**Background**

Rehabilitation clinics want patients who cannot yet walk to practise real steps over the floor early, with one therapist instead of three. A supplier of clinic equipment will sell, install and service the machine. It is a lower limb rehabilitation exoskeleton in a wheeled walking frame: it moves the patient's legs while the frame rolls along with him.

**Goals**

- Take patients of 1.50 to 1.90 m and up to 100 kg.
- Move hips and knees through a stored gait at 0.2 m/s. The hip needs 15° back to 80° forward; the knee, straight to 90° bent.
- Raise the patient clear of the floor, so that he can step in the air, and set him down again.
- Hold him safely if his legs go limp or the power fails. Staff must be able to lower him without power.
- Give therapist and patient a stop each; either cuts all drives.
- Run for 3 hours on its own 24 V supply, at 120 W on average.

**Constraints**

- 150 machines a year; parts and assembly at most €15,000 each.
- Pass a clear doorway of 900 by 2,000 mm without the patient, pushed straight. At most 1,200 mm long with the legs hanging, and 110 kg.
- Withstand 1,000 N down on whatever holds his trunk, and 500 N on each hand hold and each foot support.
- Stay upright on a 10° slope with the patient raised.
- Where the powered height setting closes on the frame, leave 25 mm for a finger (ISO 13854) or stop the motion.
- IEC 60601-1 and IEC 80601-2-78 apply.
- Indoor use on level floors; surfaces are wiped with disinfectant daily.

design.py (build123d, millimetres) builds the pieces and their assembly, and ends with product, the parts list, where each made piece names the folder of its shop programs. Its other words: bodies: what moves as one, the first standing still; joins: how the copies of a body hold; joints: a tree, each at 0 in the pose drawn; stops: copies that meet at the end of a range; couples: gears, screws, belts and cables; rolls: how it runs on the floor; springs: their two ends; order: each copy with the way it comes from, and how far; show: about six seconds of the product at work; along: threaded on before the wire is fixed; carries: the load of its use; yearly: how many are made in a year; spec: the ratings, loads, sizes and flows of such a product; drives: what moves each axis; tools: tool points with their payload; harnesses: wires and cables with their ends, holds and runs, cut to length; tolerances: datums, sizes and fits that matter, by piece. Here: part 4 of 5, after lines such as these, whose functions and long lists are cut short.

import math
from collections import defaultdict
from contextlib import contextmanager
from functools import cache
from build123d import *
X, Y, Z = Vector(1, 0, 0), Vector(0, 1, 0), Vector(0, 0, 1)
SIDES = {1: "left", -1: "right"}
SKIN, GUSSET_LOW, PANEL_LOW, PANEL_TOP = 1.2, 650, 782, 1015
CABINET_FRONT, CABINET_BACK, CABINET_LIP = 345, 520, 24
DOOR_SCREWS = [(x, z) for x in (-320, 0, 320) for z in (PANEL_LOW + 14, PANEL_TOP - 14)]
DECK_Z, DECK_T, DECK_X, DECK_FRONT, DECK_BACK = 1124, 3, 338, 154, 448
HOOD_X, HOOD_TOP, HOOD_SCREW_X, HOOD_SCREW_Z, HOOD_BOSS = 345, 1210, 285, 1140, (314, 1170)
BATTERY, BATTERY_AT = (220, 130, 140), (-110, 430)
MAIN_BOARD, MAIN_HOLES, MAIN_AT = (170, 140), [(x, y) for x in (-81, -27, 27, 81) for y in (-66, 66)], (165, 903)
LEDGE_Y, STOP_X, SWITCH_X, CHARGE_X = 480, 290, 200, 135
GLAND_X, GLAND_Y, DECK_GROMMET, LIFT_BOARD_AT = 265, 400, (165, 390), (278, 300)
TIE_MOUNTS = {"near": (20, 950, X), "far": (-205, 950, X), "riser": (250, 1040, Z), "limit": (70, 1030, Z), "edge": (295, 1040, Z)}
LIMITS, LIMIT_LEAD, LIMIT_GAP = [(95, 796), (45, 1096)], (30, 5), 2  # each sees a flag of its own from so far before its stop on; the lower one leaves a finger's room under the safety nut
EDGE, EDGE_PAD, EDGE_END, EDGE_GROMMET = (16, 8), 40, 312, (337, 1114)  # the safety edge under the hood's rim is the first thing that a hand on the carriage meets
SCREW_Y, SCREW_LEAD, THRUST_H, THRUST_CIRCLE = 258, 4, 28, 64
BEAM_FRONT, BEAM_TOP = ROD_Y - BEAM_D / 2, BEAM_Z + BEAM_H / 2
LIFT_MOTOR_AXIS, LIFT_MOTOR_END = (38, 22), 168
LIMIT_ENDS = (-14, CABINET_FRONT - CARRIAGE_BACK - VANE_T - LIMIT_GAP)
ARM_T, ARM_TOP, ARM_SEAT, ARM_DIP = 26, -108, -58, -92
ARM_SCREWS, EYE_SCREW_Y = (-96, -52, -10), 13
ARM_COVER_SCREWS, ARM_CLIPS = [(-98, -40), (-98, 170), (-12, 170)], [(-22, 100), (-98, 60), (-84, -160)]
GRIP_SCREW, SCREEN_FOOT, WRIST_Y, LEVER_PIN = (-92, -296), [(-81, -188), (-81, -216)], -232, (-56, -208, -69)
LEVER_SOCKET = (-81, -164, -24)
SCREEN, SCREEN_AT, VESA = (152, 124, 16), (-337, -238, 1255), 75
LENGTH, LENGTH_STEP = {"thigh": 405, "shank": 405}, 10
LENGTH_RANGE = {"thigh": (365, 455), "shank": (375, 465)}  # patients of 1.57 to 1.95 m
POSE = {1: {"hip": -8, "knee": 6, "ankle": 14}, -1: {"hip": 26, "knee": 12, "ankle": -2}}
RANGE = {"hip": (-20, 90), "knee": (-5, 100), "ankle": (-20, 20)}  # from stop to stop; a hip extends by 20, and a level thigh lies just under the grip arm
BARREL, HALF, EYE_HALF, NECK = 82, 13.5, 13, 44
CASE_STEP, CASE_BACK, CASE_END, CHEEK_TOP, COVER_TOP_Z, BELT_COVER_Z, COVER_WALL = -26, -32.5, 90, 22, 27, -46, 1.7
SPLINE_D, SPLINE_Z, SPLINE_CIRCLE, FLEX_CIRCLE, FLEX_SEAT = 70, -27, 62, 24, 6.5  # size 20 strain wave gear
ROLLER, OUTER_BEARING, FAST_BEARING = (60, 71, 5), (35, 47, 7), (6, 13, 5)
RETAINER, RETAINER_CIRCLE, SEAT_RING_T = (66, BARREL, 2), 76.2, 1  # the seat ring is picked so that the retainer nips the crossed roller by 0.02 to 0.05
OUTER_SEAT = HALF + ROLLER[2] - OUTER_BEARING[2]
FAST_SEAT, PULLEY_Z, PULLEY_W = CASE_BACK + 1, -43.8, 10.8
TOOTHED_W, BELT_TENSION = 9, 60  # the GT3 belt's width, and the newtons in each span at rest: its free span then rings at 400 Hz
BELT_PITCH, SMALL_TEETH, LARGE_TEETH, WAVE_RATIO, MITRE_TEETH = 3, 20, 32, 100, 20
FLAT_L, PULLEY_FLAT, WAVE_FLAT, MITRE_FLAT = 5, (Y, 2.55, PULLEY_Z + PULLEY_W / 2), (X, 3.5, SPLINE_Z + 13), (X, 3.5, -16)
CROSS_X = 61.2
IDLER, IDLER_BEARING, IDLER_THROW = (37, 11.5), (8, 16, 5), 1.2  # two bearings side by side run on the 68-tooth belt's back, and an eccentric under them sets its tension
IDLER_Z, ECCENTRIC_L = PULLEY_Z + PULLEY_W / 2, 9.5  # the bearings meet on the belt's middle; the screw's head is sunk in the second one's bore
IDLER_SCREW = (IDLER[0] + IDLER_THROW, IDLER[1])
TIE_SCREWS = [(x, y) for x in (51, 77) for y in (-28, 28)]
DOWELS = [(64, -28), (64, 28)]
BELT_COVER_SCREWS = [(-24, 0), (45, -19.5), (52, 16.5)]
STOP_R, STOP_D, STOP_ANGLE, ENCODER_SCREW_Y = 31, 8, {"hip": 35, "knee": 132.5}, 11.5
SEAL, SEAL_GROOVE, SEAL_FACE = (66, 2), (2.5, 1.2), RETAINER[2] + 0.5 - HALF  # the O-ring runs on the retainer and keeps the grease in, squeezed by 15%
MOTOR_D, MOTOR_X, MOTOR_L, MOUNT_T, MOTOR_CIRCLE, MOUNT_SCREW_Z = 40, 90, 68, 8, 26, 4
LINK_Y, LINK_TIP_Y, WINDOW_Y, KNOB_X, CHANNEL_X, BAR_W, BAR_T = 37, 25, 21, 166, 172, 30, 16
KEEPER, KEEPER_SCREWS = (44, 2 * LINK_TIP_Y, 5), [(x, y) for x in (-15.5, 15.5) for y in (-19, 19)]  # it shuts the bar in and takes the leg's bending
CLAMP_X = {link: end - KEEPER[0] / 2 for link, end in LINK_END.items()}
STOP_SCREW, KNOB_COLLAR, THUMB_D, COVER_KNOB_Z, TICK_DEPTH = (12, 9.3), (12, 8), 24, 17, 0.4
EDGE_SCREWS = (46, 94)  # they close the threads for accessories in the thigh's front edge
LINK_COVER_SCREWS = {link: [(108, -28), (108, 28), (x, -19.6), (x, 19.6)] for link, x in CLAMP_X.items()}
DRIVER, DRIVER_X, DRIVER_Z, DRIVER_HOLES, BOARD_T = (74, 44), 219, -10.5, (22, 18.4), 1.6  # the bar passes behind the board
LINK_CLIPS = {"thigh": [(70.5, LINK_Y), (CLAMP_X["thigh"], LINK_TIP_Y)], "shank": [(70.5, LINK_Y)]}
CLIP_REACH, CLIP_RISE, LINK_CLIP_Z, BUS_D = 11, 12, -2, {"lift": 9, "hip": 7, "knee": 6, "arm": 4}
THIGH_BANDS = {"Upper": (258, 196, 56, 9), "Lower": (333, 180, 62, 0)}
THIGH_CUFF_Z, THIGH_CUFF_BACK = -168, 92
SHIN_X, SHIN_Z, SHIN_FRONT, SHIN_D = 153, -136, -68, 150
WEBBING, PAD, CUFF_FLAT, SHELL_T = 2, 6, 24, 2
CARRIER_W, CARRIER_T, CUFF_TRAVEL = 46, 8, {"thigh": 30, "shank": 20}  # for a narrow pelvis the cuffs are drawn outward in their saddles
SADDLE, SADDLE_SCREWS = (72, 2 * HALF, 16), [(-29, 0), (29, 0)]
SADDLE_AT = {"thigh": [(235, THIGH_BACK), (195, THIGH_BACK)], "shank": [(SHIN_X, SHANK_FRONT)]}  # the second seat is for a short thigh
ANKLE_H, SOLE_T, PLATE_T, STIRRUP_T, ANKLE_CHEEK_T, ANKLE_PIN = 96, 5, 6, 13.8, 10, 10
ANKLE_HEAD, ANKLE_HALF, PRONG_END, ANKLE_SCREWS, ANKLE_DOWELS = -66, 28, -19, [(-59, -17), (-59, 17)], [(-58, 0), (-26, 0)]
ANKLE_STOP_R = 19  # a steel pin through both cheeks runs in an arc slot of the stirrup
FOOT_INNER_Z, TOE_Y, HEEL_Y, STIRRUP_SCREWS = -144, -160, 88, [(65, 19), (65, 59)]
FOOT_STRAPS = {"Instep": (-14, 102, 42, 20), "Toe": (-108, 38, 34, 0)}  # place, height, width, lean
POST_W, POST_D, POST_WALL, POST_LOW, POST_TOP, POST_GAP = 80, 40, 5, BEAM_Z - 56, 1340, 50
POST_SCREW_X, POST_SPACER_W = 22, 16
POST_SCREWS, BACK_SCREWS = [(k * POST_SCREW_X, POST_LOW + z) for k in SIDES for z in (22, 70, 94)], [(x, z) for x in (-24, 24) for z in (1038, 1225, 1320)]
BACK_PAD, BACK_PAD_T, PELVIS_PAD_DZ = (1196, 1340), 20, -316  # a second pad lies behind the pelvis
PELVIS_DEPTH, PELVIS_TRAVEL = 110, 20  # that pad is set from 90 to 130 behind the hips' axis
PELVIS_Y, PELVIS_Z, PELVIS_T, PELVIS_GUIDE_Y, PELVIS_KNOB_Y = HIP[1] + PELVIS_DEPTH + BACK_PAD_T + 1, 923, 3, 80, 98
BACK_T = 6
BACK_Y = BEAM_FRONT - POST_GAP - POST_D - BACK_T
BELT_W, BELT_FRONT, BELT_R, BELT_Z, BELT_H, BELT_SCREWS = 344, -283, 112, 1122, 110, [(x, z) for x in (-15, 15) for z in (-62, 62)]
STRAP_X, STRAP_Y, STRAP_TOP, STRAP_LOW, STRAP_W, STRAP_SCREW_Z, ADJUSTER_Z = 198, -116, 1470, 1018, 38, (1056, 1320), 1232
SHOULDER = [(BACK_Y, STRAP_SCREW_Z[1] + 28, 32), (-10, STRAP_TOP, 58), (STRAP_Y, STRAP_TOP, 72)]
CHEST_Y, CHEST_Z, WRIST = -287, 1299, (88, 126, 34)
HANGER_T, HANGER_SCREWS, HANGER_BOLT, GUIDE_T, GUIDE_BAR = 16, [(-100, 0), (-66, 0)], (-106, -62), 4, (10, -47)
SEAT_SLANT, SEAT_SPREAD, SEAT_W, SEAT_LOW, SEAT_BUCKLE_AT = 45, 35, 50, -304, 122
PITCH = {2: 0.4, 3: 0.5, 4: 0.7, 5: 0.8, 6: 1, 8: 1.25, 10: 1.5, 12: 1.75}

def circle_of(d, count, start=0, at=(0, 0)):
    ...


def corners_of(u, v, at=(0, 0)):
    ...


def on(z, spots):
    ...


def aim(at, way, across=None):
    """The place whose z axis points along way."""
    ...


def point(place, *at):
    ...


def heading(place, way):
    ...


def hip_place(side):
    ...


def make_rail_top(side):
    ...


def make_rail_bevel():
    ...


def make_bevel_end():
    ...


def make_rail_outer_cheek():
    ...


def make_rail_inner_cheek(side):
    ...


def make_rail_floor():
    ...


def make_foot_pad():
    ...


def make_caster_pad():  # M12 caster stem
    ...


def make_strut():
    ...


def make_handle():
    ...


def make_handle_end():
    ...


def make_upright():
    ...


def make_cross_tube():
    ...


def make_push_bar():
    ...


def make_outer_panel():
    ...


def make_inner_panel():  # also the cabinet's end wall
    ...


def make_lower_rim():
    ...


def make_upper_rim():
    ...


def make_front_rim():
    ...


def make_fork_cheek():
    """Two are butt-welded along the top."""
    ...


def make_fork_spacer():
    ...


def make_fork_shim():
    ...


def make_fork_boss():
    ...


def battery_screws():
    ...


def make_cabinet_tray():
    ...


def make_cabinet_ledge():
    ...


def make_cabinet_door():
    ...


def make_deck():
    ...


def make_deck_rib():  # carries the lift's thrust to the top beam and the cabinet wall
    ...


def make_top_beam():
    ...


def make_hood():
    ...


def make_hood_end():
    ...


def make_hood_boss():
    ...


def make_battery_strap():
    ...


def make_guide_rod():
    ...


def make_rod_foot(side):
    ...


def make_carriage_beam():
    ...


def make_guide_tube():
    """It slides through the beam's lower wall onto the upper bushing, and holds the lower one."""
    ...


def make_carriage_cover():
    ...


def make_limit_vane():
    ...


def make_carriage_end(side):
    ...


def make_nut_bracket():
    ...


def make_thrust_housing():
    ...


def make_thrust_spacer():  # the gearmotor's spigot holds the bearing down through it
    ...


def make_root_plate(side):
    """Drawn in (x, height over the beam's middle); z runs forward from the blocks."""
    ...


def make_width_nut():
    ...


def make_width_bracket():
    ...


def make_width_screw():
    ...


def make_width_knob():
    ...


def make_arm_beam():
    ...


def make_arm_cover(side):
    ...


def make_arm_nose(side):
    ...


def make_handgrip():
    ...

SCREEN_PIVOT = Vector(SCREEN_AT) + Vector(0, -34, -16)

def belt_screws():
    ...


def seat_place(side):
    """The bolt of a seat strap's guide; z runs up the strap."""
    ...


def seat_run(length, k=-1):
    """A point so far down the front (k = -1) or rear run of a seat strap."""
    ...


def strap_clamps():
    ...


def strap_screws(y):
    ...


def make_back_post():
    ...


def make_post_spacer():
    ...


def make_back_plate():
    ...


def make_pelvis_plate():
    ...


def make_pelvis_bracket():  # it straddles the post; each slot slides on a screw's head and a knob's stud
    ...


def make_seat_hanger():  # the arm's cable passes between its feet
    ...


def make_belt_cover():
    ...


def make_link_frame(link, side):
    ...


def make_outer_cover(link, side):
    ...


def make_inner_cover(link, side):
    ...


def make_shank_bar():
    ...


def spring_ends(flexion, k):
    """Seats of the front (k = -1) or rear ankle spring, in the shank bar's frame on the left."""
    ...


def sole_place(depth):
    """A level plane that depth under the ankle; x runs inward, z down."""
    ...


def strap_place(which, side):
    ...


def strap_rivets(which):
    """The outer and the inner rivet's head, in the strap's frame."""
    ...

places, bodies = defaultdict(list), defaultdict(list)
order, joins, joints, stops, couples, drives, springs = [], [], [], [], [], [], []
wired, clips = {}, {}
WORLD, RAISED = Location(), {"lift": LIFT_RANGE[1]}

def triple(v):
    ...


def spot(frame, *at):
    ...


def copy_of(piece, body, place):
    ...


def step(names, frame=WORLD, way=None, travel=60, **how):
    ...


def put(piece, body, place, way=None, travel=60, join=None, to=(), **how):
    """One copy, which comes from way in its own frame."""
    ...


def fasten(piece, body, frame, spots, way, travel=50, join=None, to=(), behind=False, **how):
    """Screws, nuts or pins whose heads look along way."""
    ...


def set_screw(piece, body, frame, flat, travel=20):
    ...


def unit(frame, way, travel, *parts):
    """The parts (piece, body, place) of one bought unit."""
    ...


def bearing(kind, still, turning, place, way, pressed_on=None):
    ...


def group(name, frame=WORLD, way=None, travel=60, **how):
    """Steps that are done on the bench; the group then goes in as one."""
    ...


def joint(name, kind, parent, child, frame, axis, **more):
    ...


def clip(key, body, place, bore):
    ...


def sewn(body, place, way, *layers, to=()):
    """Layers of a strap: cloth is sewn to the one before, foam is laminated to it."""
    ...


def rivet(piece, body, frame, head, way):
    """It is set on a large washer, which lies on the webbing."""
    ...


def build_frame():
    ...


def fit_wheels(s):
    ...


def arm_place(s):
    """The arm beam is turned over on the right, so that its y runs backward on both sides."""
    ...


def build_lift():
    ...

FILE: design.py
def build_drive(s, which, link, tongue, parent, frame, place):
    """A hip or knee: frame is the tongue's place, place the link's."""
    side = SIDES[s]
    name, body = f"{side} {which}", f"{side} {link}"
    wave, cross, rotor = f"{name} input shaft", f"{name} cross shaft", f"{name} rotor"
    across = place * Pos(CROSS_X, 0)
    case = put("Gear case", body, place)
    put("Circular spline", body, place * Pos(0, 0, SPLINE_Z), Z)
    fasten("Countersunk screw M3x12", body, place, on(CASE_BACK, circle_of(SPLINE_CIRCLE, 12, 15)), -Z)
    put("Roller seat ring", body, place * Pos(0, 0, -HALF - ROLLER[2] - SEAT_RING_T), Z)
    bearing("Crossed roller bearing", body, parent, place * Pos(0, 0, -HALF - ROLLER[2]), Z)
    put("Roller retainer", body, place * Pos(0, 0, -HALF), Z)
    fasten("Countersunk screw M2x6", body, place, on(RETAINER[2] - HALF, circle_of(RETAINER_CIRCLE, 8, 22.5)), Z)
    with group(f"{name} tongue", place, Z):
        eye_copy = put(tongue, parent, frame)
        bearing("Outer bearing", body, parent, place * Pos(0, 0, OUTER_SEAT), Z, eye_copy)
        flex = put("Flexspline", parent, frame * Pos(0, 0, FLEX_SEAT), -Z)
        fasten("Cap screw M5x14", parent, frame, on(FLEX_SEAT - 4, circle_of(FLEX_CIRCLE, 8)), -Z)
        put("Encoder magnet", parent, frame * Pos(0, 0, HALF + ROLLER[2] - 3), Z, 10, "glue", [eye_copy])  # magnetised across its diameter
        put("O-ring", parent, frame * Pos(0, 0, (SEAL_FACE + SEAL_GROOVE[1] + RETAINER[2] - HALF) / 2), -Z, 30)
        with group(wave, place, -Z):  # the generator is turned into the cup in plain view
            input_shaft = put("Input shaft", wave, place)
            generator = put("Wave generator", wave, place * Pos(0, 0, SPLINE_Z + 1), Z)
            set_screw("Set screw M3x4", wave, place, WAVE_FLAT, 25)
            for housing, z, way in ((body, FAST_SEAT, -Z), (parent, FLEX_SEAT, Z)):
                bearing("Shaft bearing", housing, wave, place * Pos(0, 0, z), way, input_shaft)
    with group(cross, place, Z):
        cross_shaft = put("Cross shaft", cross, across)
        wheel = put("Mitre gear", cross, across * Rot(180, 0, 0), -Z)
        set_screw("Set screw M3x4", cross, across, MITRE_FLAT, 10)
        for z, way in ((FAST_SEAT, -Z), (HALF, Z)):
            bearing("Shaft bearing", body, cross, across * Pos(0, 0, z), way, cross_shaft)
    fasten("Dowel 6x40", body, place, on(-20, DOWELS), Z, 50, "press", [case])
    put(f"{link.title()} frame {side}", body, place, Z)
    motor = place * aim((MOTOR_X, 0, 0), -X, Z)
    with group(f"{name} motor", path=[triple(heading(place, way)) for way in (X * 1.5, Z * 60)]):
        by = unit(motor, None, 0, ("Joint motor", body, WORLD), ("Joint motor rotor", rotor, Rot(0, 0, -180 / MITRE_TEETH)))
        put("Motor mount", body, motor, Z)
        fasten("Cap screw M3x12", body, motor, on(MOUNT_T, circle_of(MOTOR_CIRCLE, 4, 45)), Z)
        pinion_place = across * aim((0, 0, 0), X, Z) * Rot(0, 0, 180 / MITRE_TEETH)
        pinion = put("Mitre gear", rotor, pinion_place, -Z)
        set_screw("Set screw M3x4", rotor, pinion_place * Rot(180, 0, 0), MITRE_FLAT)
    for k in (1, -1):
        fasten("Countersunk screw M3x25", body, place, [(MOTOR_X - MOUNT_T / 2, k * LINK_Y, z) for z in (-MOUNT_SCREW_Z, MOUNT_SCREW_Z)], k * Y)
    put("Bearing shim", body, place * Pos(0, 0, OUTER_SEAT + OUTER_BEARING[2]), Z)
    with group(f"{name} outer cheek", place, Z):
        cheek = put("Outer cheek", body, place)
        pin = put("Stop pin", body, place * Rot(0, 0, s * STOP_ANGLE[which]) * Pos(STOP_R, 0, EYE_HALF - 3.5), -Z, 20, "press", [cheek])
    fasten("Countersunk screw M5x45", body, place, on(CHEEK_TOP, TIE_SCREWS), Z)
    encoder = put("Joint encoder", body, place * Pos(0, 0, CHEEK_TOP), Z)
    for piece, z in (("Washer M3", 0), ("Button screw M3x5", 0.5)):
        fasten(piece, body, place, [(0, k * ENCODER_SCREW_Y, CHEEK_TOP + BOARD_T + z) for k in (1, -1)], Z)
    pulleys = []
    for piece, turning, axis in (("Large pulley", wave, place), ("Small pulley", cross, across)):
        pulleys.append(put(piece, turning, axis * Rot(0, 0, 90) * Pos(0, 0, PULLEY_Z), -Z))
        set_screw("Set screw M3x4", turning, axis, PULLEY_FLAT)
    belt = put("Toothed belt 3M", body, place * Pos(0, 0, PULLEY_Z + PULLEY_W / 2), in_place="wound")  # onto the large pulley, which has no flanges
    idler, idler_place = f"{name} idler", place * Pos(*IDLER, IDLER_Z)
    with group(idler, place, -Z, 20):
        eccentric = put("Idler eccentric", body, place * aim((*IDLER, CASE_BACK), -Z, X))
        for z in (0, -IDLER_BEARING[2]):
            _, hub = unit(idler_place * Pos(0, 0, z), -Z, 20, ("Idler bearing outer ring", idler, WORLD), ("Idler bearing inner ring", body, WORLD))
            joins.append([hub, eccentric, "glue"])
    fasten("Button screw M3x16", body, place, on(CASE_BACK - ECCENTRIC_L, [IDLER_SCREW]), -Z)
    joint(idler, "hinge", body, idler, idler_place, Z)
    cover = put("Belt cover", body, place, -Z)
    fasten("Button screw M3x8", body, place, on(CASE_BACK - 3, BELT_COVER_SCREWS), -Z)
    put("Joint cap", body, place * aim((0, 0, BELT_COVER_Z), -Z), Z, 10, "glue", [cover])
    driver_place = place * aim((DRIVER_X, 0, DRIVER_Z), -Z, X)
    driver = put("Driver board", body, driver_place, Z)
    fasten("Button screw M3x6", body, driver_place, on(BOARD_T, corners_of(*DRIVER_HOLES)), Z)
    keeper_place = place * aim((CLAMP_X[link], 0, -BAR_T / 2), -Z, X)
    keeper = put("Keeper plate", body, keeper_place, Z)
    fasten("Button screw M4x12", body, keeper_place, on(KEEPER[2], KEEPER_SCREWS), Z)
    for k, (x, y) in enumerate(LINK_CLIPS[link]):
        clip((s, link, k), body, place * aim((x, s * y, LINK_CLIP_Z), s * Y, -Z), BUS_D["hip" if (which, k) == ("hip", 0) else "knee"])
    flexing = Z * (s if which == "knee" else -s)
    travel = [end - POSE[s][which] for end in RANGE[which]]
    joint(name, "hinge", parent, body, place, flexing, range=travel)
    joint(wave, "hinge", body, wave, place, flexing)
    joint(cross, "hinge", body, cross, across, flexing)
    joint(rotor, "hinge", body, rotor, place * Pos(MOTOR_X, 0), X * flexing.Z)
    stops.extend({"joint": name, "at": end, "between": [pin, eye_copy]} for end in travel)
    couples.extend([{"follows": wave, "drive": name, "ratio": WAVE_RATIO, "between": [generator, flex], "unit": True},
                    {"follows": cross, "drive": wave, "between": pulleys[::-1], "belt": belt, "span_tension_newtons": BELT_TENSION},
                    {"follows": rotor, "drive": cross, "ratio": 1, "between": [pinion, wheel]}])
    # 0.33 N m at 4250 rpm through 160:1 at an efficiency of 0.67; the peak is the driver's current limit, which is halved at the knee to spare the cuffs
    drives.append({"joint": name, "by": by, "rated": 35, "peak": {"hip": 80, "knee": 40}[which], "speed": 159, "brake": False})
    wired[s, link] = {"place": place, "motor": by[0], "encoder": encoder, "driver": driver, "keeper": keeper}


def build_foot(s, ankle):
    side, over = SIDES[s], Rot(90 - 90 * s, 0, 0)
    bar_body, body = f"{side} shank bar", f"{side} foot"
    foot = ankle * Rot(0, 0, -s * POSE[s]["ankle"])
    bar = put("Shank bar", bar_body, ankle)
    outside, cheeks = BAR_T / 2 + ANKLE_CHEEK_T, []
    fasten("Dowel 6x35", bar_body, ankle, on(0.5 - outside, ANKLE_DOWELS), Z, 40, "press", [bar])
    with group(f"{side} stirrup", ankle, X):
        stirrup = put("Stirrup", body, foot * over)
        for way in (Z, -Z):
            put("Ankle bush", body, foot * aim(way * STIRRUP_T / 2, way), Z, 20, "press", [stirrup])
    for k in (1, -1):
        top, low = [point(ankle * over, *end) for end in spring_ends(POSE[s]["ankle"], k)]
        spring = copy_of(("Toe lift spring" if k > 0 else "Ankle spring") + " pressed" * (k * s < 0), bar_body, aim(top, low - top))
        step([spring], ankle, Z, 20)
        springs.append({"copy": spring, "from": [bar_body, triple(top)], "to": [body, triple(low)]})
    for way in (Z, -Z):
        cheek = ankle * aim(way * BAR_T / 2, way, X)
        cheeks.append(put("Ankle cheek", bar_body, cheek, Z))
        fasten("Countersunk screw M5x16", bar_body, cheek, on(ANKLE_CHEEK_T, ANKLE_SCREWS), Z)
    stop = put("Ankle stop pin", bar_body, ankle * Pos(ANKLE_STOP_R, 0, -outside), Z, 40, "press", cheeks)
    put("Ankle pin", bar_body, ankle * Pos(0, 0, -outside), -Z)
    put("Washer M6", bar_body, ankle * Pos(0, 0, outside), Z)
    fasten("Button screw M6x12", bar_body, ankle, [(0, 0, outside + 1.6)], Z)
    with group(f"{side} footplate", foot, X):
        plate = put(f"Footplate {side}", body, foot)
        put("Sole", body, foot * sole_place(ANKLE_H - SOLE_T / 2) * over, s * Z, 20, "glue", [plate])
        for which in FOOT_STRAPS:
            place = foot * strap_place(which, s)
            with group(f"{side} {which.lower()} strap", place, -X):
                strap = sewn(body, place, Y, f"{which} strap", f"{which} pad")
                sewn(body, place, Y, f"{which} hook flap", to=[strap])  # closed by hook and loop
            for head, way in zip(strap_rivets(which), (Z, -Z)):
                rivet("Rivet 6x9.6", body, place, head, way)
    fasten("Button screw M8x20", body, foot, [(x, s * y, -STIRRUP_T / 2 - PLATE_T) for x, y in STIRRUP_SCREWS], -Z, 25)
    travel = [end - POSE[s]["ankle"] for end in RANGE["ankle"]]
    joint(f"{side} ankle", "hinge", bar_body, body, ankle, -s * Z, range=travel, holds_by="load", after=RAISED)
    stops.extend({"joint": f"{side} ankle", "at": end, "between": [stirrup, stop]} for end in travel)


def hang_leg(s):
    side, hip = SIDES[s], hip_place(s)
    thigh = hip * Rot(0, 0, -s * POSE[s]["hip"])
    knee = thigh * Pos(LENGTH["thigh"], 0)
    shank = knee * Rot(0, 0, s * POSE[s]["knee"])
    with group(f"{side} thigh", hip, X, 20):
        build_drive(s, "hip", "thigh", "Hip eye", f"{side} arm", hip, thigh)
    fasten("Cap screw M8x50", f"{side} arm", hip, [(ARM_TOP + 15, k * EYE_SCREW_Y, 0) for k in (1, -1)], -X, 80)
    joint(f"{side} thigh length", "slide", f"{side} thigh", f"{side} thigh bar", thigh * Pos(CLAMP_X["thigh"], 0), X)
    with group(f"{side} shank", thigh, X, 112):
        build_drive(s, "knee", "shank", "Thigh bar", f"{side} thigh bar", knee, shank)
    joint(f"{side} shank length", "slide", f"{side} shank", f"{side} shank bar", shank * Pos(CLAMP_X["shank"], 0), X)
    with group(f"{side} foot", shank, X, 106):
        build_foot(s, shank * Pos(LENGTH["shank"], 0))
    for link in LENGTH:
        wired[s, link]["bar"] = next(name for name in bodies[f"{side} {link} bar"] if name.startswith(f"{link.title()} bar"))


def fit_grip(s):
    side, arm, body = SIDES[s], arm_place(s), f"{SIDES[s]} arm"
    put("Seat hanger", body, hip_place(s) * Rot(90, 0, 0), -Y, 30)
    fasten("Button screw M6x40", body, hip_place(s), on(ARM_T / 2, HANGER_SCREWS), Z)
    with group(f"{side} arm cover", path=[triple(heading(arm, X * -64)), [0, -80, 0], triple(heading(arm, X * -6)), [0, -520, 0]]):
        cover = put(f"Arm cover {side}", body, WORLD)
        put(f"Arm nose {side}", body, WORLD, -Y, 30, "glue", [cover])
        fasten("Insert M4", body, arm, on(s * ARM_T / 2, ARM_COVER_SCREWS), -s * Z, 15, "press", [cover])  # melted in
    fasten("Cap screw M4x35", body, arm, on(-s * ARM_T / 2, ARM_COVER_SCREWS), -s * Z)
    put("Handgrip", body, arm, -Y)
    for k in (1, -1):
        fasten("Button screw M4x10", body, arm, [(*GRIP_SCREW, k * 17)], k * Z, 25)
    if s > 0:
        box, lever = unit(arm, -Z, 40, ("Patient stop switch", body, WORLD), ("Patient stop lever", "stop lever", Pos(LEVER_PIN)))
        joint("stop lever", "hinge", body, "stop lever", arm * Pos(LEVER_PIN), Z, range=[0, 15], holds_by=[box, lever])
    else:
        pair = unit(Pos(SCREEN_PIVOT), -X, 40, ("Screen arm", body, WORLD), ("Screen mount", "screen", WORLD))
        joint("screen tilt", "hinge", body, "screen", Pos(SCREEN_PIVOT), X, range=[-10, 15], holds_by=pair)  # the arm's ball joints are drawn fixed
    fasten("Button screw M4x10", body, arm, on(-ARM_T / 2 - 4, SCREEN_FOOT), -Z, path=[triple(heading(arm, way)) for way in (Z * -11, X * -s * 80)])
    if s < 0:
        screen = aim(SCREEN_AT, -Y, X)
        put("Touch screen", "screen", screen, -Z, 30)
        fasten("Button screw M4x8", "screen", screen, on(SCREEN[2] / 2 + 3, corners_of(VESA / 2, VESA / 2)), Z, 10)


def fit_electrics():
    main = aim((MAIN_AT[0], CABINET_FRONT + 8, MAIN_AT[1]), Y, -X)
    lift = Pos(*LIFT_BOARD_AT, DECK_Z + 8)
    for piece, place, screws in (("Main board", main, MAIN_HOLES), ("Driver board", lift, corners_of(*DRIVER_HOLES))):
        wired[piece] = put(piece, "frame", place, Z, 200)
        fasten("Button screw M3x6", "frame", place, on(BOARD_T, screws), Z)
    for piece, x in (("Emergency stop button", STOP_X), ("Main switch", SWITCH_X), ("Charge socket", CHARGE_X)):
        put(piece, "frame", Pos(x, LEDGE_Y, PANEL_TOP), Z, 50)
        fasten("Panel nut M22", "frame", WORLD, [(x, LEDGE_Y, PANEL_TOP - SKIN)], -Z)
    fasten("Limit switch", "frame", WORLD, [(x, CABINET_FRONT, z) for x, z in LIMITS], -Y, 20)  # two nuts set its gap to the vane
    fasten("Thin nut M12x1", "frame", WORLD, [(x, CABINET_FRONT + SKIN, z) for x, z in LIMITS], Y, 20)
    fasten("Thin nut M12x1", "frame", WORLD, [(x, CABINET_FRONT, z) for x, z in LIMITS], -Y, 55)
    glands = [(s * GLAND_X, GLAND_Y) for s in SIDES]
    for s, gland in zip(SIDES, fasten("Cable gland", "frame", WORLD, on(PANEL_LOW, glands), -Z)):
        clips[s, "gland"] = {"by": gland, "at": [s * GLAND_X, GLAND_Y, PANEL_LOW - 10], "along": [0, 0, 1]}
    fasten("Gland nut", "frame", WORLD, on(PANEL_LOW + SKIN, glands), Z, path=[[0, 0, 40], [0, 200, 0]])
    for piece, place in (("Grommet", Pos(*DECK_GROMMET, DECK_Z)), ("Small grommet", aim((EDGE_GROMMET[0], CABINET_FRONT + SKIN, EDGE_GROMMET[1]), -Y))):
        clips[piece] = {"by": put(piece, "frame", place, Z, 20), "at": spot(place, 0, 0, 1), "along": triple(heading(place, Z))}
    put("Safety edge", "frame", Pos(0, 0, DECK_Z), -Z, 20, "glue", ["Deck-1"])
    for key, (x, z, along) in TIE_MOUNTS.items():
        place = aim((x, CABINET_FRONT + SKIN, z), Y, along.cross(Y))
        clips[key] = {"tie": put("Tie mount", "frame", place, None, 0, "glue", ["Cabinet tray-1"], path=[[0, 50, 0], [0, 0, 900 - z], [0, 200, 0]]), "at": spot(place, 0, 0, 7.6), "along": triple(along)}
    bay, over_lip = Pos(*BATTERY_AT, PANEL_LOW + SKIN), [[0, 0, CABINET_LIP], [0, 180, 0]]
    put("Battery 24 V 20 Ah", "frame", bay, path=over_lip)
    with group("battery strap", path=over_lip):
        put("Battery pad", "frame", bay, -Z, 150, "glue", [put("Battery strap", "frame", bay)])
    wired["last"] = fasten("Button screw M5x6", "frame", WORLD, on(PANEL_LOW + 2 * SKIN, battery_screws()), Z, 20)[-1]


def close_leg(s):
    side = SIDES[s]
    for link in LENGTH:
        body, w = f"{side} {link}", wired[s, link]
        place, screws, lock = w["place"], LINK_COVER_SCREWS[link], f"{side} {link} length knob"
        from_front = [triple(heading(place, Z * 14)), [0, -500, 0]]
        stop = put("Set screw M5x8", body, place * Pos(CLAMP_X[link] + STOP_SCREW[0], STOP_SCREW[1], HALF), path=from_front)
        with group(f"{body} outer cover", path=from_front):
            cover = put(f"{link.title()} outer cover {side}", body, place)
            put("Joint cap", body, place * Pos(0, 0, COVER_TOP_Z), Z, 10, "glue", [cover])
        fasten("Button screw M3x8", body, place, on(HALF + 2, screws), Z, 20)
        if link == "thigh":
            put("Wing knob", body, place * Pos(KNOB_X, 0, COVER_KNOB_Z), Z, 31)
            fasten("Button screw M3x5", body, place, [(x, -s * LINK_Y, 4 - HALF) for x in EDGE_SCREWS], -s * Y)
        lock_place = place * Pos(CLAMP_X[link], 0, BAR_T / 2)
        put("Length knob" if link == "thigh" else "Thumb screw", lock, lock_place, Z, 38)
        put(f"{link.title()} inner cover {side}", body, place, -Z)
        fasten("Button screw M3x8", body, place, on(-HALF - 2, screws[:2]), -Z)
        fasten("Button screw M3x6", body, place, on(-HALF - 2, screws[2:]), -Z)
        travel, unscrewed = [end - LENGTH[link] for end in LENGTH_RANGE[link]], 26 * 360
        joint(lock, "screw", body, lock, lock_place, Z, pitch=PITCH[6], range=[0, unscrewed], comes_out=True)
        slide = next(j for j in joints if j["name"] == f"{body} length")
        slide.update(range=travel, holds_by=[w["keeper"], w["bar"]], after={**RAISED, lock: unscrewed})
        stops.extend({"joint": slide["name"], "at": end, "between": [stop, w["bar"]]} for end in travel)


def fit_band(name, body, place, way, *layers):
    with group(f"{body} {name.lower()}", place, way):
        sewn(body, place, Z, f"{name} hook tab", to=[sewn(body, place, Z, *layers)])  # its free end closes by hook and loop


def fit_carrier(s, link, piece):
    """The carrier slides in a saddle that takes its bending; the knob only keeps the setting."""
    parent, (x, y) = f"{SIDES[s]} {link}", SADDLE_AT[link][0]
    body, place = f"{parent} cuff", wired[s, link]["place"] * Pos(x, 0) * Rot(0, 0, 90 - 90 * s)
    seat_place = place * aim((0, y, 0), Y * y, X)
    carrier = put(piece, body, place, path=[triple(heading(seat_place, Z * 5)), triple(heading(place, Z * -50))])
    past_link = [triple(heading(seat_place, Z * 100)), [-s * 100, 0, 0], [0, math.copysign(800, y), 0]]
    put("Cuff saddle", parent, seat_place, path=past_link)
    fasten("Button screw M6x25", parent, seat_place, on(SADDLE[2], SADDLE_SCREWS), Z, path=past_link)
    washer = put("Washer M6", parent, seat_place * Pos(0, 0, CARRIER_T), path=past_link)
    knob = put("Wing knob", parent, seat_place * Pos(0, 0, CARRIER_T + 1.6), path=past_link)
    joint(body, "slide", parent, body, seat_place, heading(seat_place.inverse() * place, Z), range=[0, CUFF_TRAVEL[link]], holds_by=[washer, carrier])
    stops.extend({"joint": body, "at": end, "between": [knob, carrier]} for end in (0, CUFF_TRAVEL[link]))
    return body


def fit_cuffs(s):
    """Each cuff hangs on one flush stud under its pad, and comes off for washing."""
    side, about = SIDES[s], Rot(0, 0, 90 - 90 * s)
    body, place = fit_carrier(s, "thigh", "Thigh cuff carrier"), wired[s, "thigh"]["place"]
    stud = place * Pos(THIGH_BANDS["Upper"][0], 0) * about * Pos(0, THIGH_CUFF_BACK, THIGH_CUFF_Z)
    with group(f"{side} thigh bands", stud, -Y):
        stay = put("Thigh stay", body, stud * Rot(0, 90 - 90 * s, 0))
        for which, (x, d, _, tilt) in THIGH_BANDS.items():
            cuff = place * Pos(x, 0) * about * Pos(0, THIGH_CUFF_BACK - d / 2, THIGH_CUFF_Z) * Rot(0, 90 - s * tilt, 0)
            with group(f"{side} {which.lower()} thigh band", cuff, -Y):
                band_copy = sewn(body, cuff, Z, f"{which} thigh band", f"{which} thigh hook tab")  # its free end closes by hook and loop
                if which == "Upper":
                    with group(f"{side} cuff plate", stud, -Y, 20):
                        plate = put("Cuff plate", body, cuff * Pos(0, d / 2 - WEBBING, 0))
                        fasten("Clinch stud M6x12", body, stud, [(0, -WEBBING - SHELL_T, 0)], Y, 20, "press", [plate], True)
                else:
                    sewn(body, cuff * aim((-4, -d / 2, 0), -Y, X), Z, "Strap keeper", to=[band_copy])
                sewn(body, cuff, Z, f"{which} thigh pad", to=[band_copy])
            joins.append([band_copy, stay, "sew"])
    fasten("Sleeve nut M6", body, stud, [(0, WEBBING + CARRIER_T, 0)], Y, 20)
    body, place = fit_carrier(s, "shank", "Shin cuff carrier"), wired[s, "shank"]["place"] * Pos(SHIN_X, 0) * about
    cuff = place * aim((0, SHIN_FRONT + SHIN_D / 2, SHIN_Z), X, Z)
    with group(f"{side} shin cuff", cuff, -Y):
        band_copy = sewn(body, cuff, Z, "Shin band", "Shin lining")
        sewn(body, cuff, Z, "Shin hook tab", to=[band_copy])  # its free end closes by hook and loop
        sewn(body, cuff * aim((-SHIN_D / 2, 0, 0), -X, Y), Z, "Strap keeper", to=[band_copy])
        with group(f"{side} shin shell", path=[triple(heading(cuff, way)) for way in (Y * -11, Z * 140)]):
            shell = put("Shin shell", body, cuff)
            fasten("Clinch stud M6x12", body, cuff, [(0, SHIN_D / 2 - WEBBING - 1 - SHELL_T, 0)], Y, 20, "press", [shell], True)
            sewn(body, cuff, Z, "Shin pad", to=[shell])
    fasten("Sleeve nut M6", body, place, [(0, SHIN_FRONT - CARRIER_T, SHIN_Z)], -Y, 20)


def close_cabinet():
    with group("hood", WORLD, Z, 100):
        hood = put("Hood", "frame", WORLD)
        ends = [put("Hood end", "frame", Pos(s * (HOOD_X - SKIN / 2)), s * X, 20, "weld", [hood]) for s in SIDES]  # TIG, dressed
        for s, end in zip(SIDES, ends):
            put("Hood boss", "frame", aim((s * HOOD_X, *HOOD_BOSS), s * X), Z, 10, "glue", [end])
    for y, way in ((DECK_FRONT - SKIN, -Y), (DECK_BACK + SKIN, Y)):
        fasten("Button screw M4x8", "frame", WORLD, [(s * HOOD_SCREW_X, y, HOOD_SCREW_Z) for s in SIDES], way, 20)
    put("Cabinet door", "frame", Pos(0, CABINET_BACK, 0), Y)
    fasten("Button screw M4x6", "frame", WORLD, [(x, CABINET_BACK + SKIN, z) for x, z in DOOR_SCREWS], Y)


def fit_seat_strap(s):
    side, body, place = SIDES[s], f"{SIDES[s]} arm", seat_place(s)
    with group(f"{side} seat strap", WORLD, -Y, 20):
        strap = sewn(body, place, X, "Seat strap")
        put("Strap guide", body, place, along=strap)
        put("Seat buckle", body, place * Pos(0, *seat_run(SEAT_BUCKLE_AT)) * Rot(90 - SEAT_SPREAD, 0, 0), join="sew", to=[strap], along=strap)  # its two halves are drawn as one
        sewn(body, place, X, "Seat pad", to=[strap])
    fasten("Button screw M8x20", body, place, [(0, -GUIDE_T / 2, 0)], -Y, 25)


def fit_back_pad(body, plate, place):
    put("Back pad cover", body, place, -Y, 30, "glue", [put("Back pad", body, place, -Y, 30, "glue", [plate])])


def fit_pelvis_pad():
    body, place, side = "pelvis pad", Pos(0, PELVIS_Y, PELVIS_PAD_DZ), POST_W / 2 + 0.2 + PELVIS_T
    with group(body, WORLD, -Y, 80):
        bracket = put("Pelvis bracket", body, Pos(0, 0, PELVIS_Z))
        fit_back_pad(body, put("Pelvis plate", body, place, -Y, 30, "weld", [bracket]), place)
    for s in SIDES:
        guide, = fasten("Cap screw M4x6", "carriage", WORLD, [(s * POST_W / 2, PELVIS_GUIDE_Y, PELVIS_Z)], s * X, 20)
        washer, knob = [put(piece, "carriage", aim((s * x, PELVIS_KNOB_Y, PELVIS_Z), s * X, Z), Z, 30) for piece, x in (("Large washer M6", side), ("Wing knob", side + 1.6))]
    joint(body, "slide", "carriage", body, Pos(0, PELVIS_KNOB_Y, PELVIS_Z), Y, range=[-PELVIS_TRAVEL, PELVIS_TRAVEL], holds_by=[washer, bracket])
    stops.extend({"joint": body, "at": at, "between": [end, bracket]} for at, end in ((-PELVIS_TRAVEL, knob), (PELVIS_TRAVEL, guide)))

def fit_harness():
    body, middle = "carriage", BEAM_FRONT - POST_GAP - POST_D / 2
    for s in SIDES:
        put("Post spacer", body, Pos(s * POST_SCREW_X, BEAM_FRONT - POST_GAP / 2, POST_LOW), -Y)
    post = put("Back post", body, Pos(0, middle, POST_LOW), -Y)
    fasten("Cap screw M6x65", body, WORLD, [(x, BEAM_FRONT - POST_GAP - POST_WALL, z) for x, z in POST_SCREWS], -Y, 110)
    put("Post plug", body, Pos(0, middle, POST_TOP), Z, 20, "press", [post])
    plate = put("Back plate", body, Pos(0, BACK_Y, 0), -Y)
    fasten("Button screw M6x12", body, WORLD, [(x, BACK_Y, z) for x, z in BACK_SCREWS], -Y)
    fit_back_pad(body, plate, Pos(0, BACK_Y, 0))
    fit_pelvis_pad()
    with group("waist belt", WORLD, -Y):
        belt = sewn(body, Pos(0, 0, BELT_Z), Z, "Waist belt", "Waist pad")
        sewn(body, Pos(0, 0, BELT_Z), Z, "Waist hook patch", to=[belt])
        for s in SIDES:
            sewn(body, Pos(0, BELT_FRONT, BELT_Z) * Rot(0, 90 - 90 * s, 0), Z, "Waist hook tape", "Waist flap", to=[belt])  # their front ends close by hook and loop
        put("Belt clamp", body, Pos(0, BACK_Y - WEBBING, BELT_Z), Z, 150)
    fasten("Button screw M6x25", body, WORLD, [(x, BACK_Y - WEBBING - BACK_T, z) for x, z in belt_screws()], -Y, 30)
    for s in SIDES:
        fit_seat_strap(s)
    with group("shoulder straps", WORLD, -Y, 20):
        buckle = put("Chest buckle", body, aim((0, CHEST_Y, CHEST_Z), -Y, Z))  # its two halves are drawn as one
        for s, side in SIDES.items():
            chest = put(f"Chest strap {side}", body, Pos(0, 0, CHEST_Z), join="sew", to=[buckle] * (s < 0), in_place="threaded")
            if s > 0:
                put("Chest strap loop", body, Pos(52, CHEST_Y, CHEST_Z), join="sew", to=[chest], along=chest)
            with group(f"{side} shoulder strap", WORLD, s * X):
                strap = sewn(body, Pos(s * STRAP_X, 0, 0), X, "Shoulder strap", "Shoulder facing", "Shoulder pad")
                sewn(body, aim((s * STRAP_X, STRAP_Y, STRAP_TOP - SHOULDER[-1][2] - 8), -Y, Z), Z, "Strap keeper", to=[strap])
                put("Strap adjuster", body, aim((s * STRAP_X, STRAP_Y, ADJUSTER_Z), -Y, X), join="sew", to=[strap], along=strap)
            joins.append([chest, strap, "sew"])
    for place in strap_clamps():
        put("Strap clamp", body, place * Pos(0, BACK_Y - WEBBING, 0), -Y, 20)
    fasten("Button screw M6x25", body, WORLD, strap_screws(BACK_Y - WEBBING - BACK_T), -Y, 30)
    fasten("Lock nut M6", body, WORLD, strap_screws(BACK_Y + BACK_T), Y, 15)
    fit_band("Wrist", "right arm", arm_place(-1) * aim((ARM_DIP - WRIST[1] / 2, WRIST_Y, 0), Y, Z), -Y, "Wrist strap", "Wrist pad")
    for piece, x in (("Large washer M4", 0), ("Button screw M4x10", -1)):
        fasten(piece, "right arm", arm_place(-1), [(ARM_DIP - WEBBING + x, WRIST_Y, 0)], -X, 15)


build_frame()
for hand in SIDES:
    fit_wheels(hand)
build_lift()
for hand in SIDES:
    hang_leg(hand)
fit_electrics()
for hand in SIDES:
    close_leg(hand)
    fit_grip(hand)
    fit_cuffs(hand)
close_cabinet()
fit_harness()


# Wiring
#
# Rail      Source                                           Volts  Amps  Feeds
# VBAT      battery, 40 A fuse in the pack                   24     36    three branches, main switch; charged through a 5 A fuse and a diode
# RAIL_...  two 30 A relays in series for each branch        24     14.4  left leg, right leg, lift
# +24V      a 7.5 A fuse and an AWG18 pair for each motor    24     7.2   its driver board
# +24V_ON   main switch, behind a 2 A fuse                   24     0.9   controller, screen, limit switches, both stop chains
# PRE_...   chain A, through a small relay on chain B        24     0.25  the PTCs that fill the rails before they close; the lift's brake
# +3V3      a converter on each board                        3.3    0.1   controller, CAN, Hall sensors, encoder
#
# Hip, knee and lift motors: J3 of their own driver board (55 A half bridges), Hall sensors on J4, absolute encoder on J5.
# A driver gives its motor 17 A for 2 s at most, or 8.5 A at the knee, and draws no more than 7.2 A from its supply, so the hip's peak torque is there up to some 50 degrees a second.
# Shunts in two phases give the joint's torque (4.7 N m an amp) for the spasm stop; comparators shut the bridges past 17.7 A, whatever the program does.
# A solder bridge on the knees' boards sets their comparators to 8.9 A.
# CAN runs as a jacketed twisted pair, and goes on from hip to knee. The screen (J11) and the lift's limit switches (J8, J9) have cables of their own.
# The stop button (J7) and the patient's lever (J10) open both stop chains, and either chain alone cuts all five drives; so does the main switch.
# The patient then sits in the seat straps, and the lift's brake (J12) falls in. The lift can be run without the legs, or wound down by hand. There is no fan.
# The lift runs only while its key is held. The safety edge (J13), pressed or cut off, drops its relays and its brake without the controller.

MOTOR_AMPS, POWER_WIRE = 7.2, "AWG18 silicone"
POWER_CONTACT = {"amps": 8.5}  # Micro-Fit contacts on AWG18
CUTS = {"battery": 310, "charge": 145, "main switch": 150, "stop button": 160, "lower limit": 110, "upper limit": 110, "limit": 110, "riser": 295, "deck": 140,
        "lift driver": 150, "brake output": 130, "brake": 170, "safety edge": 150, "edge riser": 118, "edge": 36,
        "lift phases": 85, "lift halls": 115, "lift encoder": 80, "phases": 20, "halls": 55, "encoder": 112, "encoder tail": 80,
        "left trunk": 175, "right trunk": 195, "left signal": 135, "right signal": 235, "wall": 228, "drop": 220,
        "lift loop": 740, "yoke": 160, "hip loop": 230, "link": 130, "thigh": 59, "knee loop": 240, "arm": 250, "lever": 205, "stand": 225, "screen": 216}


def socket(board, ref, **more):
    return {"board": board, "ref": ref, **more}


def terminal(copy, by, frame, at, out, row, **more):
    return {"on": copy, "by": by, "at": spot(frame, *at), "out": triple(heading(frame, out)), "row": triple(heading(frame, row)), **more}


def supply(net, start, plus, minus, end, far_plus, far_minus, colour="red"):
    """The pair of wires of one motor."""
    return [[net, f"{start}.{plus}", f"{end}.{far_plus}", f"{POWER_WIRE} {colour}", MOTOR_AMPS], ["GND", f"{start}.{minus}", f"{end}.{far_minus}", f"{POWER_WIRE} black", MOTOR_AMPS]]


def cable(kind, d, start, end, *cores):
    return {"kind": kind, "d": d, "from": start, "to": end, "cores": [[net, str(a), str(b), colour, amps] for net, a, b, colour, amps in cores]}


def can_pair(start, high, low, end):
    return cable("2x0.14 twisted pair robot cable", 2.8, start, end, ("CANH", high, 2, "yellow", 0.05), ("CANL", low, 5, "green", 0.05))


def straight(start, end, size, amps, **colours):
    """Wires from pin to like pin; V3 and V24 stand for the two low-power rails."""
    rails = {"V3": "+3V3", "V24": "+24V_ON", "V24_B": "+24V_ON"}
    return [[rails.get(net, net), f"{start}.{pin}", f"{end}.{pin}", f"{size} {colour}", amps] for pin, (net, colour) in enumerate(colours.items(), 1)]


def harness(name, ends, runs, wires, holds=(), cover="braid", cables=(), bare=()):
    return {"name": name.capitalize(), "after": wired["last"], "ends": ends, "holds": dict(holds), "wires": wires, "cables": list(cables),
            "runs": [{"via": via, "cover": cover} if cover else via for via in runs] + list(bare)}


def motor_leads(name, motor, driver, frame, phases, halls):
    """phases and halls: where the leads leave the motor, their length, and the points that they are led by."""
    found = []
    for kind, plug, (at, length, *way), wires in (("phases", socket(driver, "J3", **POWER_CONTACT), phases, straight("motor", "driver", POWER_WIRE, 6, MOTOR_U="yellow", MOTOR_V="green", W="blue")),
                                                  ("Hall sensors", socket(driver, "J4"), halls, straight("motor", "driver", "AWG28 PTFE", 0.02, V3="red", GND="black", HALL_A="yellow", HALL_B="green", HALL_C="blue"))):
        ends = {"motor": terminal(motor, "lead", frame, at, X, Y), "driver": plug}
        found.append(harness(f"{name} {kind}", ends, [["motor", length, *[spot(frame, *p) for p in way], "driver"]], wires, cover=None))
    return found


def encoder_lead(name, end, driver, way, holds=()):
    wires = straight("encoder", "driver", "AWG28 PTFE", 0.01, V3="red", GND="black", SDA="white", SCL="grey")
    return harness(f"{name} encoder", {"encoder": end, "driver": socket(driver, "J5")}, [["encoder", *way, "driver"]], wires, holds, "twisted")


def joint_wiring(s, which, link):
    name, w = f"{SIDES[s]} {which}", wired[s, link]
    place, rear = w["place"], MOTOR_X + MOTOR_L
    tape = {"tape": {"by": "tape", "on": w["motor"], "at": spot(place, 125, 13, 16.8), "along": triple(heading(place, X))}}
    way = [CUTS["encoder"], spot(place, 60, 8, 23.6), spot(place, 88, 13, 23.5), "tape", CUTS["encoder tail"], spot(place, 160, 11, 16.5), spot(place, KNOB_X, 10.5, 8), spot(place, KNOB_X + 1, 10.5, -7)]
    return [*motor_leads(name, w["motor"], w["driver"], place, ((rear, -10, -9), CUTS["phases"]), ((rear, 14.5, -9.5), CUTS["halls"], (176, 19, -15), (190, 19, -16))),
            encoder_lead(name, terminal(w["encoder"], "lead", place, (15, 0, CHEEK_TOP + 1.2), X, Y), w["driver"], way, tape)]


def leg_bus(s):
    thigh, shank = [lambda x, y, z, link=link: spot(wired[s, link]["place"], x, s * y, z) for link in LENGTH]
    arm = lambda x, y, z: spot(arm_place(s), x, y, s * z)
    side, main, rail = SIDES[s], wired["Main board"], f"+24V_{SIDES[s].upper()}"
    ends = {"main": socket(main, "J2" if s > 0 else "J4", fitted_in_place=True, **POWER_CONTACT), "signal": socket(main, "J10" if s > 0 else "J11", fitted_in_place=True),
            "hip": socket(wired[s, "thigh"]["driver"], "J1", fitted_in_place=True, **POWER_CONTACT)}
    holds = {key: clips[s, key] for key in ("gland", "root", "arm")} | {"yoke": clips[s, "hip"], "thigh": clips[s, "thigh", 0]}
    runs = [["gland", CUTS["lift loop"], [s * 262, 385, 600], [s * 258, 270, 530], [s * 256, 130, 620], "root"],
            ["root", CUTS["yoke"], arm(-20, 153, -40), "yoke"],
            ["yoke", CUTS["hip loop"], *([arm(40, 135, -30), arm(20, 70, -16)] if s > 0 else [arm(60, 120, -24), arm(45, 50, -13)]), "thigh"],
            ["thigh", CUTS["link"], thigh(134, 31, -18), thigh(158, 12, -19.5), "hip"]]
    if s > 0:
        ends["unit"] = terminal("Patient stop switch-1", "M8 4", arm_place(s), LEVER_SOCKET, Y, X, fitted_in_place=True)
        runs += [["main", CUTS["left trunk"], [215, 415, 850], "gland"]]
        bare = [["signal", CUTS["left signal"], [225, 395, 842], "gland"], ["arm", CUTS["lever"], arm(-82, -100, -24), "unit"]]
        cores, ways = [(net, 0.4) for net in ("BUTTON_A", "STOP_A", "BUTTON_B", "STOP_B")], 3
    else:
        ends["unit"] = terminal("Touch screen-1", "M8 4", Pos(SCREEN_AT), (12, 1, -SCREEN[1] / 2), -Z, X, fitted_in_place=True)
        holds |= {"near": clips["near"], "far": clips["far"], "stand": clips[s, "screen"]}
        runs += [["main", CUTS["right trunk"], [90, 415, 885], [65, 385, 940], "near", CUTS["wall"], "far", CUTS["drop"], [-258, 385, 900], "gland"]]
        bare = [["signal", CUTS["right signal"], [85, 430, 875], [60, 390, 940], "near"], ["arm", CUTS["stand"], arm(-92, -110, -20), "stand", CUTS["screen"], [-304, -272, 1020], "unit"]]
        cores, ways = [("+24V_ON", 0.25), ("DATA_A", 0.05), ("GND", 0.25), ("DATA_B", 0.05)], 4
    bare.append(["root", CUTS["arm"], arm(-50, 165, -45), "arm"])
    wires = supply(f"{rail}_HIP>+24V", "main", ways, 2 * ways, "hip", 3, 6) + supply(f"{rail}_KNEE>+24V_NEXT", "main", 1, ways + 1, "hip", 1, 4, "orange")
    signals = cable("4x0.14 twisted pair robot cable", 4, "signal", "unit", *[(net, k, k, colour, amps) for k, ((net, amps), colour) in enumerate(zip(cores, ("brown", "white", "blue", "black")), 1)])
    knee = {"hip": socket(wired[s, "thigh"]["driver"], "J2", **POWER_CONTACT), "knee": socket(wired[s, "shank"]["driver"], "J1", fitted_in_place=True, **POWER_CONTACT)}
    over_knee = ["hip", CUTS["thigh"], thigh(275, 18, -17.5), "thigh", CUTS["knee loop"], thigh(345, 36, -32), thigh(392, 34, -74), shank(32, 45, -40), "shank",
                 CUTS["link"], shank(134, 33, -18), shank(158, 12, -19.5), "knee"]
    return [harness(f"{side} bus", ends, runs, wires, holds, cables=[can_pair("main", 2, ways + 2, "hip"), signals], bare=bare),
            harness(f"{side} knee bus", knee, [over_knee], supply("+24V_NEXT>+24V", "hip", 2, 4, "knee", 3, 6, "orange"), {"thigh": clips[s, "thigh", 1], "shank": clips[s, "shank", 0]},
                    cables=[can_pair("hip", 1, 3, "knee")])]


def cabinet_wiring():
    main, lift, motor = wired["Main board"], wired["Driver board"], wired["lift motor"]

    def device(name, end, ref, way, wires, holds=(), cover="twisted", **more):
        return harness(name, {"main": socket(main, ref, **more), "unit": end}, [["main", CUTS[name], *way, "unit"]], wires, holds, cover)

    def in_ledge(copy, by, x, depth, pitch=8):
        return terminal(copy, by, WORLD, (x, LEDGE_Y, PANEL_TOP - depth), -Z, X, pitch=pitch)

    low, high = [terminal(f"Limit switch-{k}", "lead", WORLD, (x, CABINET_FRONT - LIMIT_ENDS[0], z), Y, X) for k, (x, z) in enumerate(LIMITS, 1)]
    pack = terminal("Battery 24 V 20 Ah-1", "lead", Pos(*BATTERY_AT, PANEL_LOW), (BATTERY[0] / 2, 40, 100), X, Y)
    rear = Pos(0, SCREW_Y, DECK_Z + DECK_T + THRUST_H) * Pos(LIFT_MOTOR_END, *LIFT_MOTOR_AXIS)
    lift_ends = {"main": socket(main, "J3", **POWER_CONTACT), "lift": socket(lift, "J1", **POWER_CONTACT), "output": socket(main, "J12"), "brake": terminal(motor, "ferrule", rear, (0, 6, 18), X, Y)}
    edge = terminal("Safety edge-1", "lead", WORLD, (HOOD_X - EDGE[0] / 2, EDGE_END, DECK_Z - EDGE[1] / 2), Y, X)
    return [device("battery", pack, "J1", [[111, 390, 1030], [108, 425, 980], [80, 460, 900]], straight("main", "unit", "8 mm2 silicone", 5 * MOTOR_AMPS, GND="black", VBAT="red"), cover=None),
            device("charge", in_ledge("Charge socket-1", "solder", CHARGE_X, 30), "J5", [[140, 440, 940]], straight("main", "unit", "AWG20", 4, CHARGE="red", GND="black")),
            device("main switch", in_ledge("Main switch-1", "solder", SWITCH_X, 40), "J6", [[185, 440, 940]], straight("main", "unit", "AWG24", 0.9, SWITCH="red", V24="brown")),
            device("stop button", in_ledge("Emergency stop button-1", "ferrule", STOP_X, 40, 5), "J7", [[265, 440, 935]],
                   straight("main", "unit", "AWG22", 0.4, V24="brown", BUTTON_A="orange", V24_B="red", BUTTON_B="violet")),
            device("lower limit", low, "J8", [[110, 400, 818]], straight("main", "unit", "AWG24", 0.02, V24="brown", GND="blue", LIMIT_LOW="black"), cover="sleeve", keyed="by a red housing"),
            device("upper limit", high, "J9", [[80, 390, 985], "wall", CUTS["limit"], [60, 385, 1085]], straight("main", "unit", "AWG24", 0.02, V24="brown", GND="blue", LIMIT_HIGH="black"),
                   {"wall": clips["limit"]}, "sleeve", keyed="by a white housing"),
            device("safety edge", edge, "J13", [[245, 390, 985], "tie", CUTS["edge riser"], [325, 375, 1100], "wall", CUTS["edge"]], straight("main", "unit", "AWG24", 0.01, EDGE="brown", GND="blue"),
                   {"tie": clips["edge"], "wall": clips["Small grommet"]}, fitted_in_place=True),
            harness("lift bus", lift_ends, [["main", CUTS["riser"], [160, 410, 880], [255, 390, 940], "wall"], ["wall", CUTS["deck"], "deck"], ["deck", CUTS["lift driver"], [190, 335, 1160], "lift"]],
                    supply("+24V_LIFT>+24V", "main", 1, 3, "lift", 3, 6) + straight("output", "brake", "AWG24", 0.25, PRE_LIFT="violet", COIL_BRAKE="grey"),
                    {"wall": clips["riser"], "deck": clips["Grommet"]}, cables=[can_pair("main", 2, 4, "lift")], bare=[["output", CUTS["brake output"], "wall"], ["deck", CUTS["brake"], [200, 345, 1188], "brake"]]),
            *motor_leads("lift", motor, lift, rear, ((0, 12, 0), CUTS["lift phases"]), ((0, -14, 6), CUTS["lift halls"])),
            encoder_lead("lift", terminal(motor, "lead", rear, (0, -8, -14), X, Y), lift, [CUTS["lift encoder"]])]


harnesses = cabinet_wiring()
for hand in SIDES:
    harnesses += [*joint_wiring(hand, "hip", "thigh"), *joint_wiring(hand, "knee", "shank"), *leg_bus(hand)]


# One slow gait cycle in twelfths, from heel strike: hip, knee and ankle flexion. The pelvis keeps its height, so the standing knee gives as it passes under the hip.
# The floor sets the ankle in stance, and its springs in swing. The legs swing past the guide rods. The controller keeps the heel 25 short of the cross tube,
# which leaves every leg length a hip extension of 20 degrees with the knee at 5, and of 15 with it at 20; it lowers the pelvis no further than the bent legs reach.
HANGING = 13
GAIT = [(25, 21, HANGING), (20, 17, 2), (16, 16, 0), (15, 22, 7), (12, 24, 12), (6, 21, 15), (0, 17, 17), (-2, 22, 19), (12, 47, HANGING), (24, 52, HANGING), (27, 36, HANGING), (30, 29, HANGING)]
STEP_LENGTH, HIGH_STEP = 336, (62, 80, HANGING)


def leg_at(s, angles):
    return {f"{SIDES[s]} {which}": angle - POSE[s][which] for which, angle in zip(RANGE, angles)}


def walking():
    """The patient is raised for a high step with each leg, set down, and walked."""
    half, hanging = len(GAIT) // 2, (0, 12, HANGING)
    moves = [{"move": {"lift": 95, **leg_at(-1, HIGH_STEP)}, "seconds": 1.2},
             {"move": {**leg_at(1, HIGH_STEP), **leg_at(-1, hanging)}, "seconds": 1},
             {"move": {"lift": 50, **leg_at(1, hanging), **leg_at(-1, GAIT[0])}, "seconds": 1},
             {"move": {"lift": 0, **leg_at(1, GAIT[half])}, "seconds": 0.6}]
    for k in range(1, 2 * len(GAIT) + 1):
        left, right = [GAIT[(k + lag) % len(GAIT)] for lag in (half, 0)]
        moves.append({"move": {"roll": STEP_LENGTH * k / half, **leg_at(1, left), **leg_at(-1, right)}, "seconds": 0.24, "steady": True})
    return moves


def made(folder, material, finish, **more):
    return {"folder": folder, "material": material, "finish": finish, **more}


def bought(name, finish=None, grams=None, **more):
    return {"bought": name, **({"finish": finish} if finish else {}), **({"grams": grams} if grams else {}), **more}


def thread(m, start, end, male=False, pitch=None):
    return {"male": male, "d": m, "pitch": pitch or PITCH[m], "from": list(start), "to": list(end)}


def tapped(m, spots, z0, z1):
    return [thread(m, (*p, z0), (*p, z1)) for p in spots]


def axial(m, z0, z1, male=True, pitch=None):
    return [thread(m, (0, 0, z0), (0, 0, z1), male, pitch)]


def seats(*bearings):
    """The seats (diameter, z, tolerance) of the thin joint bearings are held closer than the rest."""
    return {"general": "ISO 2768-mK", "features": [{"at": [0, d / 2, z], "size": size, "ra": 1.6} for d, z, size in bearings]}


def copies(piece, shape):
    return [place * shape for place in places[piece]]


STEEL, SHEET_STEEL, ALU, SHEET_ALU, STAINLESS = "mild steel S235", "steel DC01", "aluminium 6061-T6", "aluminium 5052-H32", "stainless steel 303"
WHITE, BLACK, BLACK_PLASTIC, GREY_CLOTH, BLACK_CLOTH = "#eceef0 paint", "#232427 paint", "#232427 plastic", "#8f9ba1 fabric", "#1e1f22 fabric"
ANODISED = "#232427 anodised"
WAVE_GEAR = "strain wave reducer, cup component set CSF-20-100, size 20, 100:1"
JOINT_MOTOR = "brushless servo motor 40 mm, 24 V 150 W, 0.33 N m at 4250 rpm, with Hall encoder"
LIFT_MOTOR = "brushless worm gear motor 24 V 150 W, 6 N m at 150 rpm, hollow shaft, four-start worm, spring-applied brake 24 V 6 W holding 2 N m at the output, Hall sensors and multi-turn absolute encoder"
LIFT_SCREW = "trapezoidal lead screw Tr20x4 with machined ends, bronze flange nut and safety nut"

if __name__ == "__main__":
    assembly = Compound(children=[
        *copies("Rail top left", make_rail_top(1)),  # Rail top left
        *copies("Rail top right", make_rail_top(-1)),  # Rail top right
        *copies("Rail inner cheek left", make_rail_inner_cheek(1)),  # Rail inner cheek left
        *copies("Rail inner cheek right", make_rail_inner_cheek(-1)),  # Rail inner cheek right
        *copies("Rail outer cheek", make_rail_outer_cheek()),  # Rail outer cheek
        *copies("Rail floor", make_rail_floor()),  # Rail floor
        *copies("Rail bevel", make_rail_bevel()),  # Rail bevel
        *copies("Bevel end", make_bevel_end()),  # Bevel end
        *copies("Handle end", make_handle_end()),  # Handle end
        *copies("Outer panel", make_outer_panel()),  # Outer panel
        *copies("Inner panel", make_inner_panel()),  # Inner panel
        *copies("Lower rim", make_lower_rim()),  # Lower rim
        *copies("Upper rim", make_upper_rim()),  # Upper rim
        *copies("Front rim", make_front_rim()),  # Front rim
        *copies("Cabinet tray", make_cabinet_tray()),  # Cabinet tray
        *copies("Cabinet ledge", make_cabinet_ledge()),  # Cabinet ledge
        *copies("Foot pad", make_foot_pad()),  # Foot pad
        *copies("Caster pad", make_caster_pad()),  # Caster pad
        *copies("Deck", make_deck()),  # Deck
        *copies("Deck rib", make_deck_rib()),  # Deck rib
        *copies("Strut", make_strut()),  # Strut
        *copies("Handle", make_handle()),  # Handle
        *copies("Upright", make_upright()),  # Upright
        *copies("Cross tube", make_cross_tube()),  # Cross tube
        *copies("Top beam", make_top_beam()),  # Top beam
        *copies("Push bar", make_push_bar()),  # Push bar
        *copies("Fork cheek", make_fork_cheek()),  # Fork cheek
        *copies("Fork spacer", make_fork_spacer()),  # Fork spacer
        *copies("Fork shim", make_fork_shim()),  # Fork shim
        *copies("Fork boss", make_fork_boss()),  # Fork boss
        *copies("Carriage cover", make_carriage_cover()),  # Carriage cover
        *copies("Limit vane", make_limit_vane()),  # Limit vane
        *copies("Cabinet door", make_cabinet_door()),  # Cabinet door
        *copies("Hood", make_hood()),  # Hood
        *copies("Hood end", make_hood_end()),  # Hood end
        *copies("Battery strap", make_battery_strap()),  # Battery strap
        *copies("Hood boss", make_hood_boss()),  # Hood boss
        *copies("Carriage end left", make_carriage_end(1)),  # Carriage end left
        *copies("Carriage end right", make_carriage_end(-1)),  # Carriage end right
        *copies("Arm cover left", make_arm_cover(1)),  # Arm cover left
        *copies("Arm cover right", make_arm_cover(-1)),  # Arm cover right
        *copies("Arm nose left", make_arm_nose(1)),  # Arm nose left
        *copies("Arm nose right", make_arm_nose(-1)),  # Arm nose right
        *copies("Handgrip", make_handgrip()),  # Handgrip
        *copies("Belt cover", make_belt_cover()),  # Belt cover
        *copies("Thigh outer cover left", make_outer_cover("thigh", 1)),  # Thigh outer cover left
        *copies("Thigh outer cover right", make_outer_cover("thigh", -1)),  # Thigh outer cover right
        *copies("Thigh inner cover left", make_inner_cover("thigh", 1)),  # Thigh inner cover left
        *copies("Thigh inner cover right", make_inner_cover("thigh", -1)),  # Thigh inner cover right
        *copies("Thigh frame left", make_link_frame("thigh", 1)),  # Thigh frame left
        *copies("Thigh frame right", make_link_frame("thigh", -1)),  # Thigh frame right
        *copies("Shank outer cover left", make_outer_cover("shank", 1)),  # Shank outer cover left
        *copies("Shank outer cover right", make_outer_cover("shank", -1)),  # Shank outer cover right
        *copies("Shank inner cover left", make_inner_cover("shank", 1)),  # Shank inner cover left
        *copies("Shank inner cover right", make_inner_cover("shank", -1)),  # Shank inner cover right
        *copies("Shank frame left", make_link_frame("shank", 1)),  # Shank frame left
        *copies("Shank frame right", make_link_frame("shank", -1)),  # Shank frame right
        *copies("Guide rod", make_guide_rod()),  # Guide rod
        *copies("Rod foot left", make_rod_foot(1)),  # Rod foot left
        *copies("Rod foot right", make_rod_foot(-1)),  # Rod foot right
        *copies("Root plate left", make_root_plate(1)),  # Root plate left
        *copies("Root plate right", make_root_plate(-1)),  # Root plate right
        *copies("Arm beam", make_arm_beam()),  # Arm beam
        *copies("Shank bar", make_shank_bar()),  # Shank bar
        *copies("Carriage beam", make_carriage_beam()),  # Carriage beam
        *copies("Guide tube", make_guide_tube()),  # Guide tube
        *copies("Nut bracket", make_nut_bracket()),  # Nut bracket
        *copies("Post spacer", make_post_spacer()),  # Post spacer
        *copies("Back post", make_back_post()),  # Back post
        *copies("Thrust housing", make_thrust_housing()),  # Thrust housing
        *copies("Thrust spacer", make_thrust_spacer()),  # Thrust spacer
        *copies("Width nut", make_width_nut()),  # Width nut
        *copies("Width bracket", make_width_bracket()),  # Width bracket
        *copies("Width screw", make_width_screw()),  # Width screw
        *copies("Width knob", make_width_knob()),  # Width knob
        *copies("Back plate", make_back_plate()),  # Back plate
        *copies("Pelvis bracket", make_pelvis_bracket()),  # Pelvis bracket
        *copies("Pelvis plate", make_pelvis_plate()),  # Pelvis plate
        *copies("Seat hanger", make_seat_hanger()),  # Seat hanger
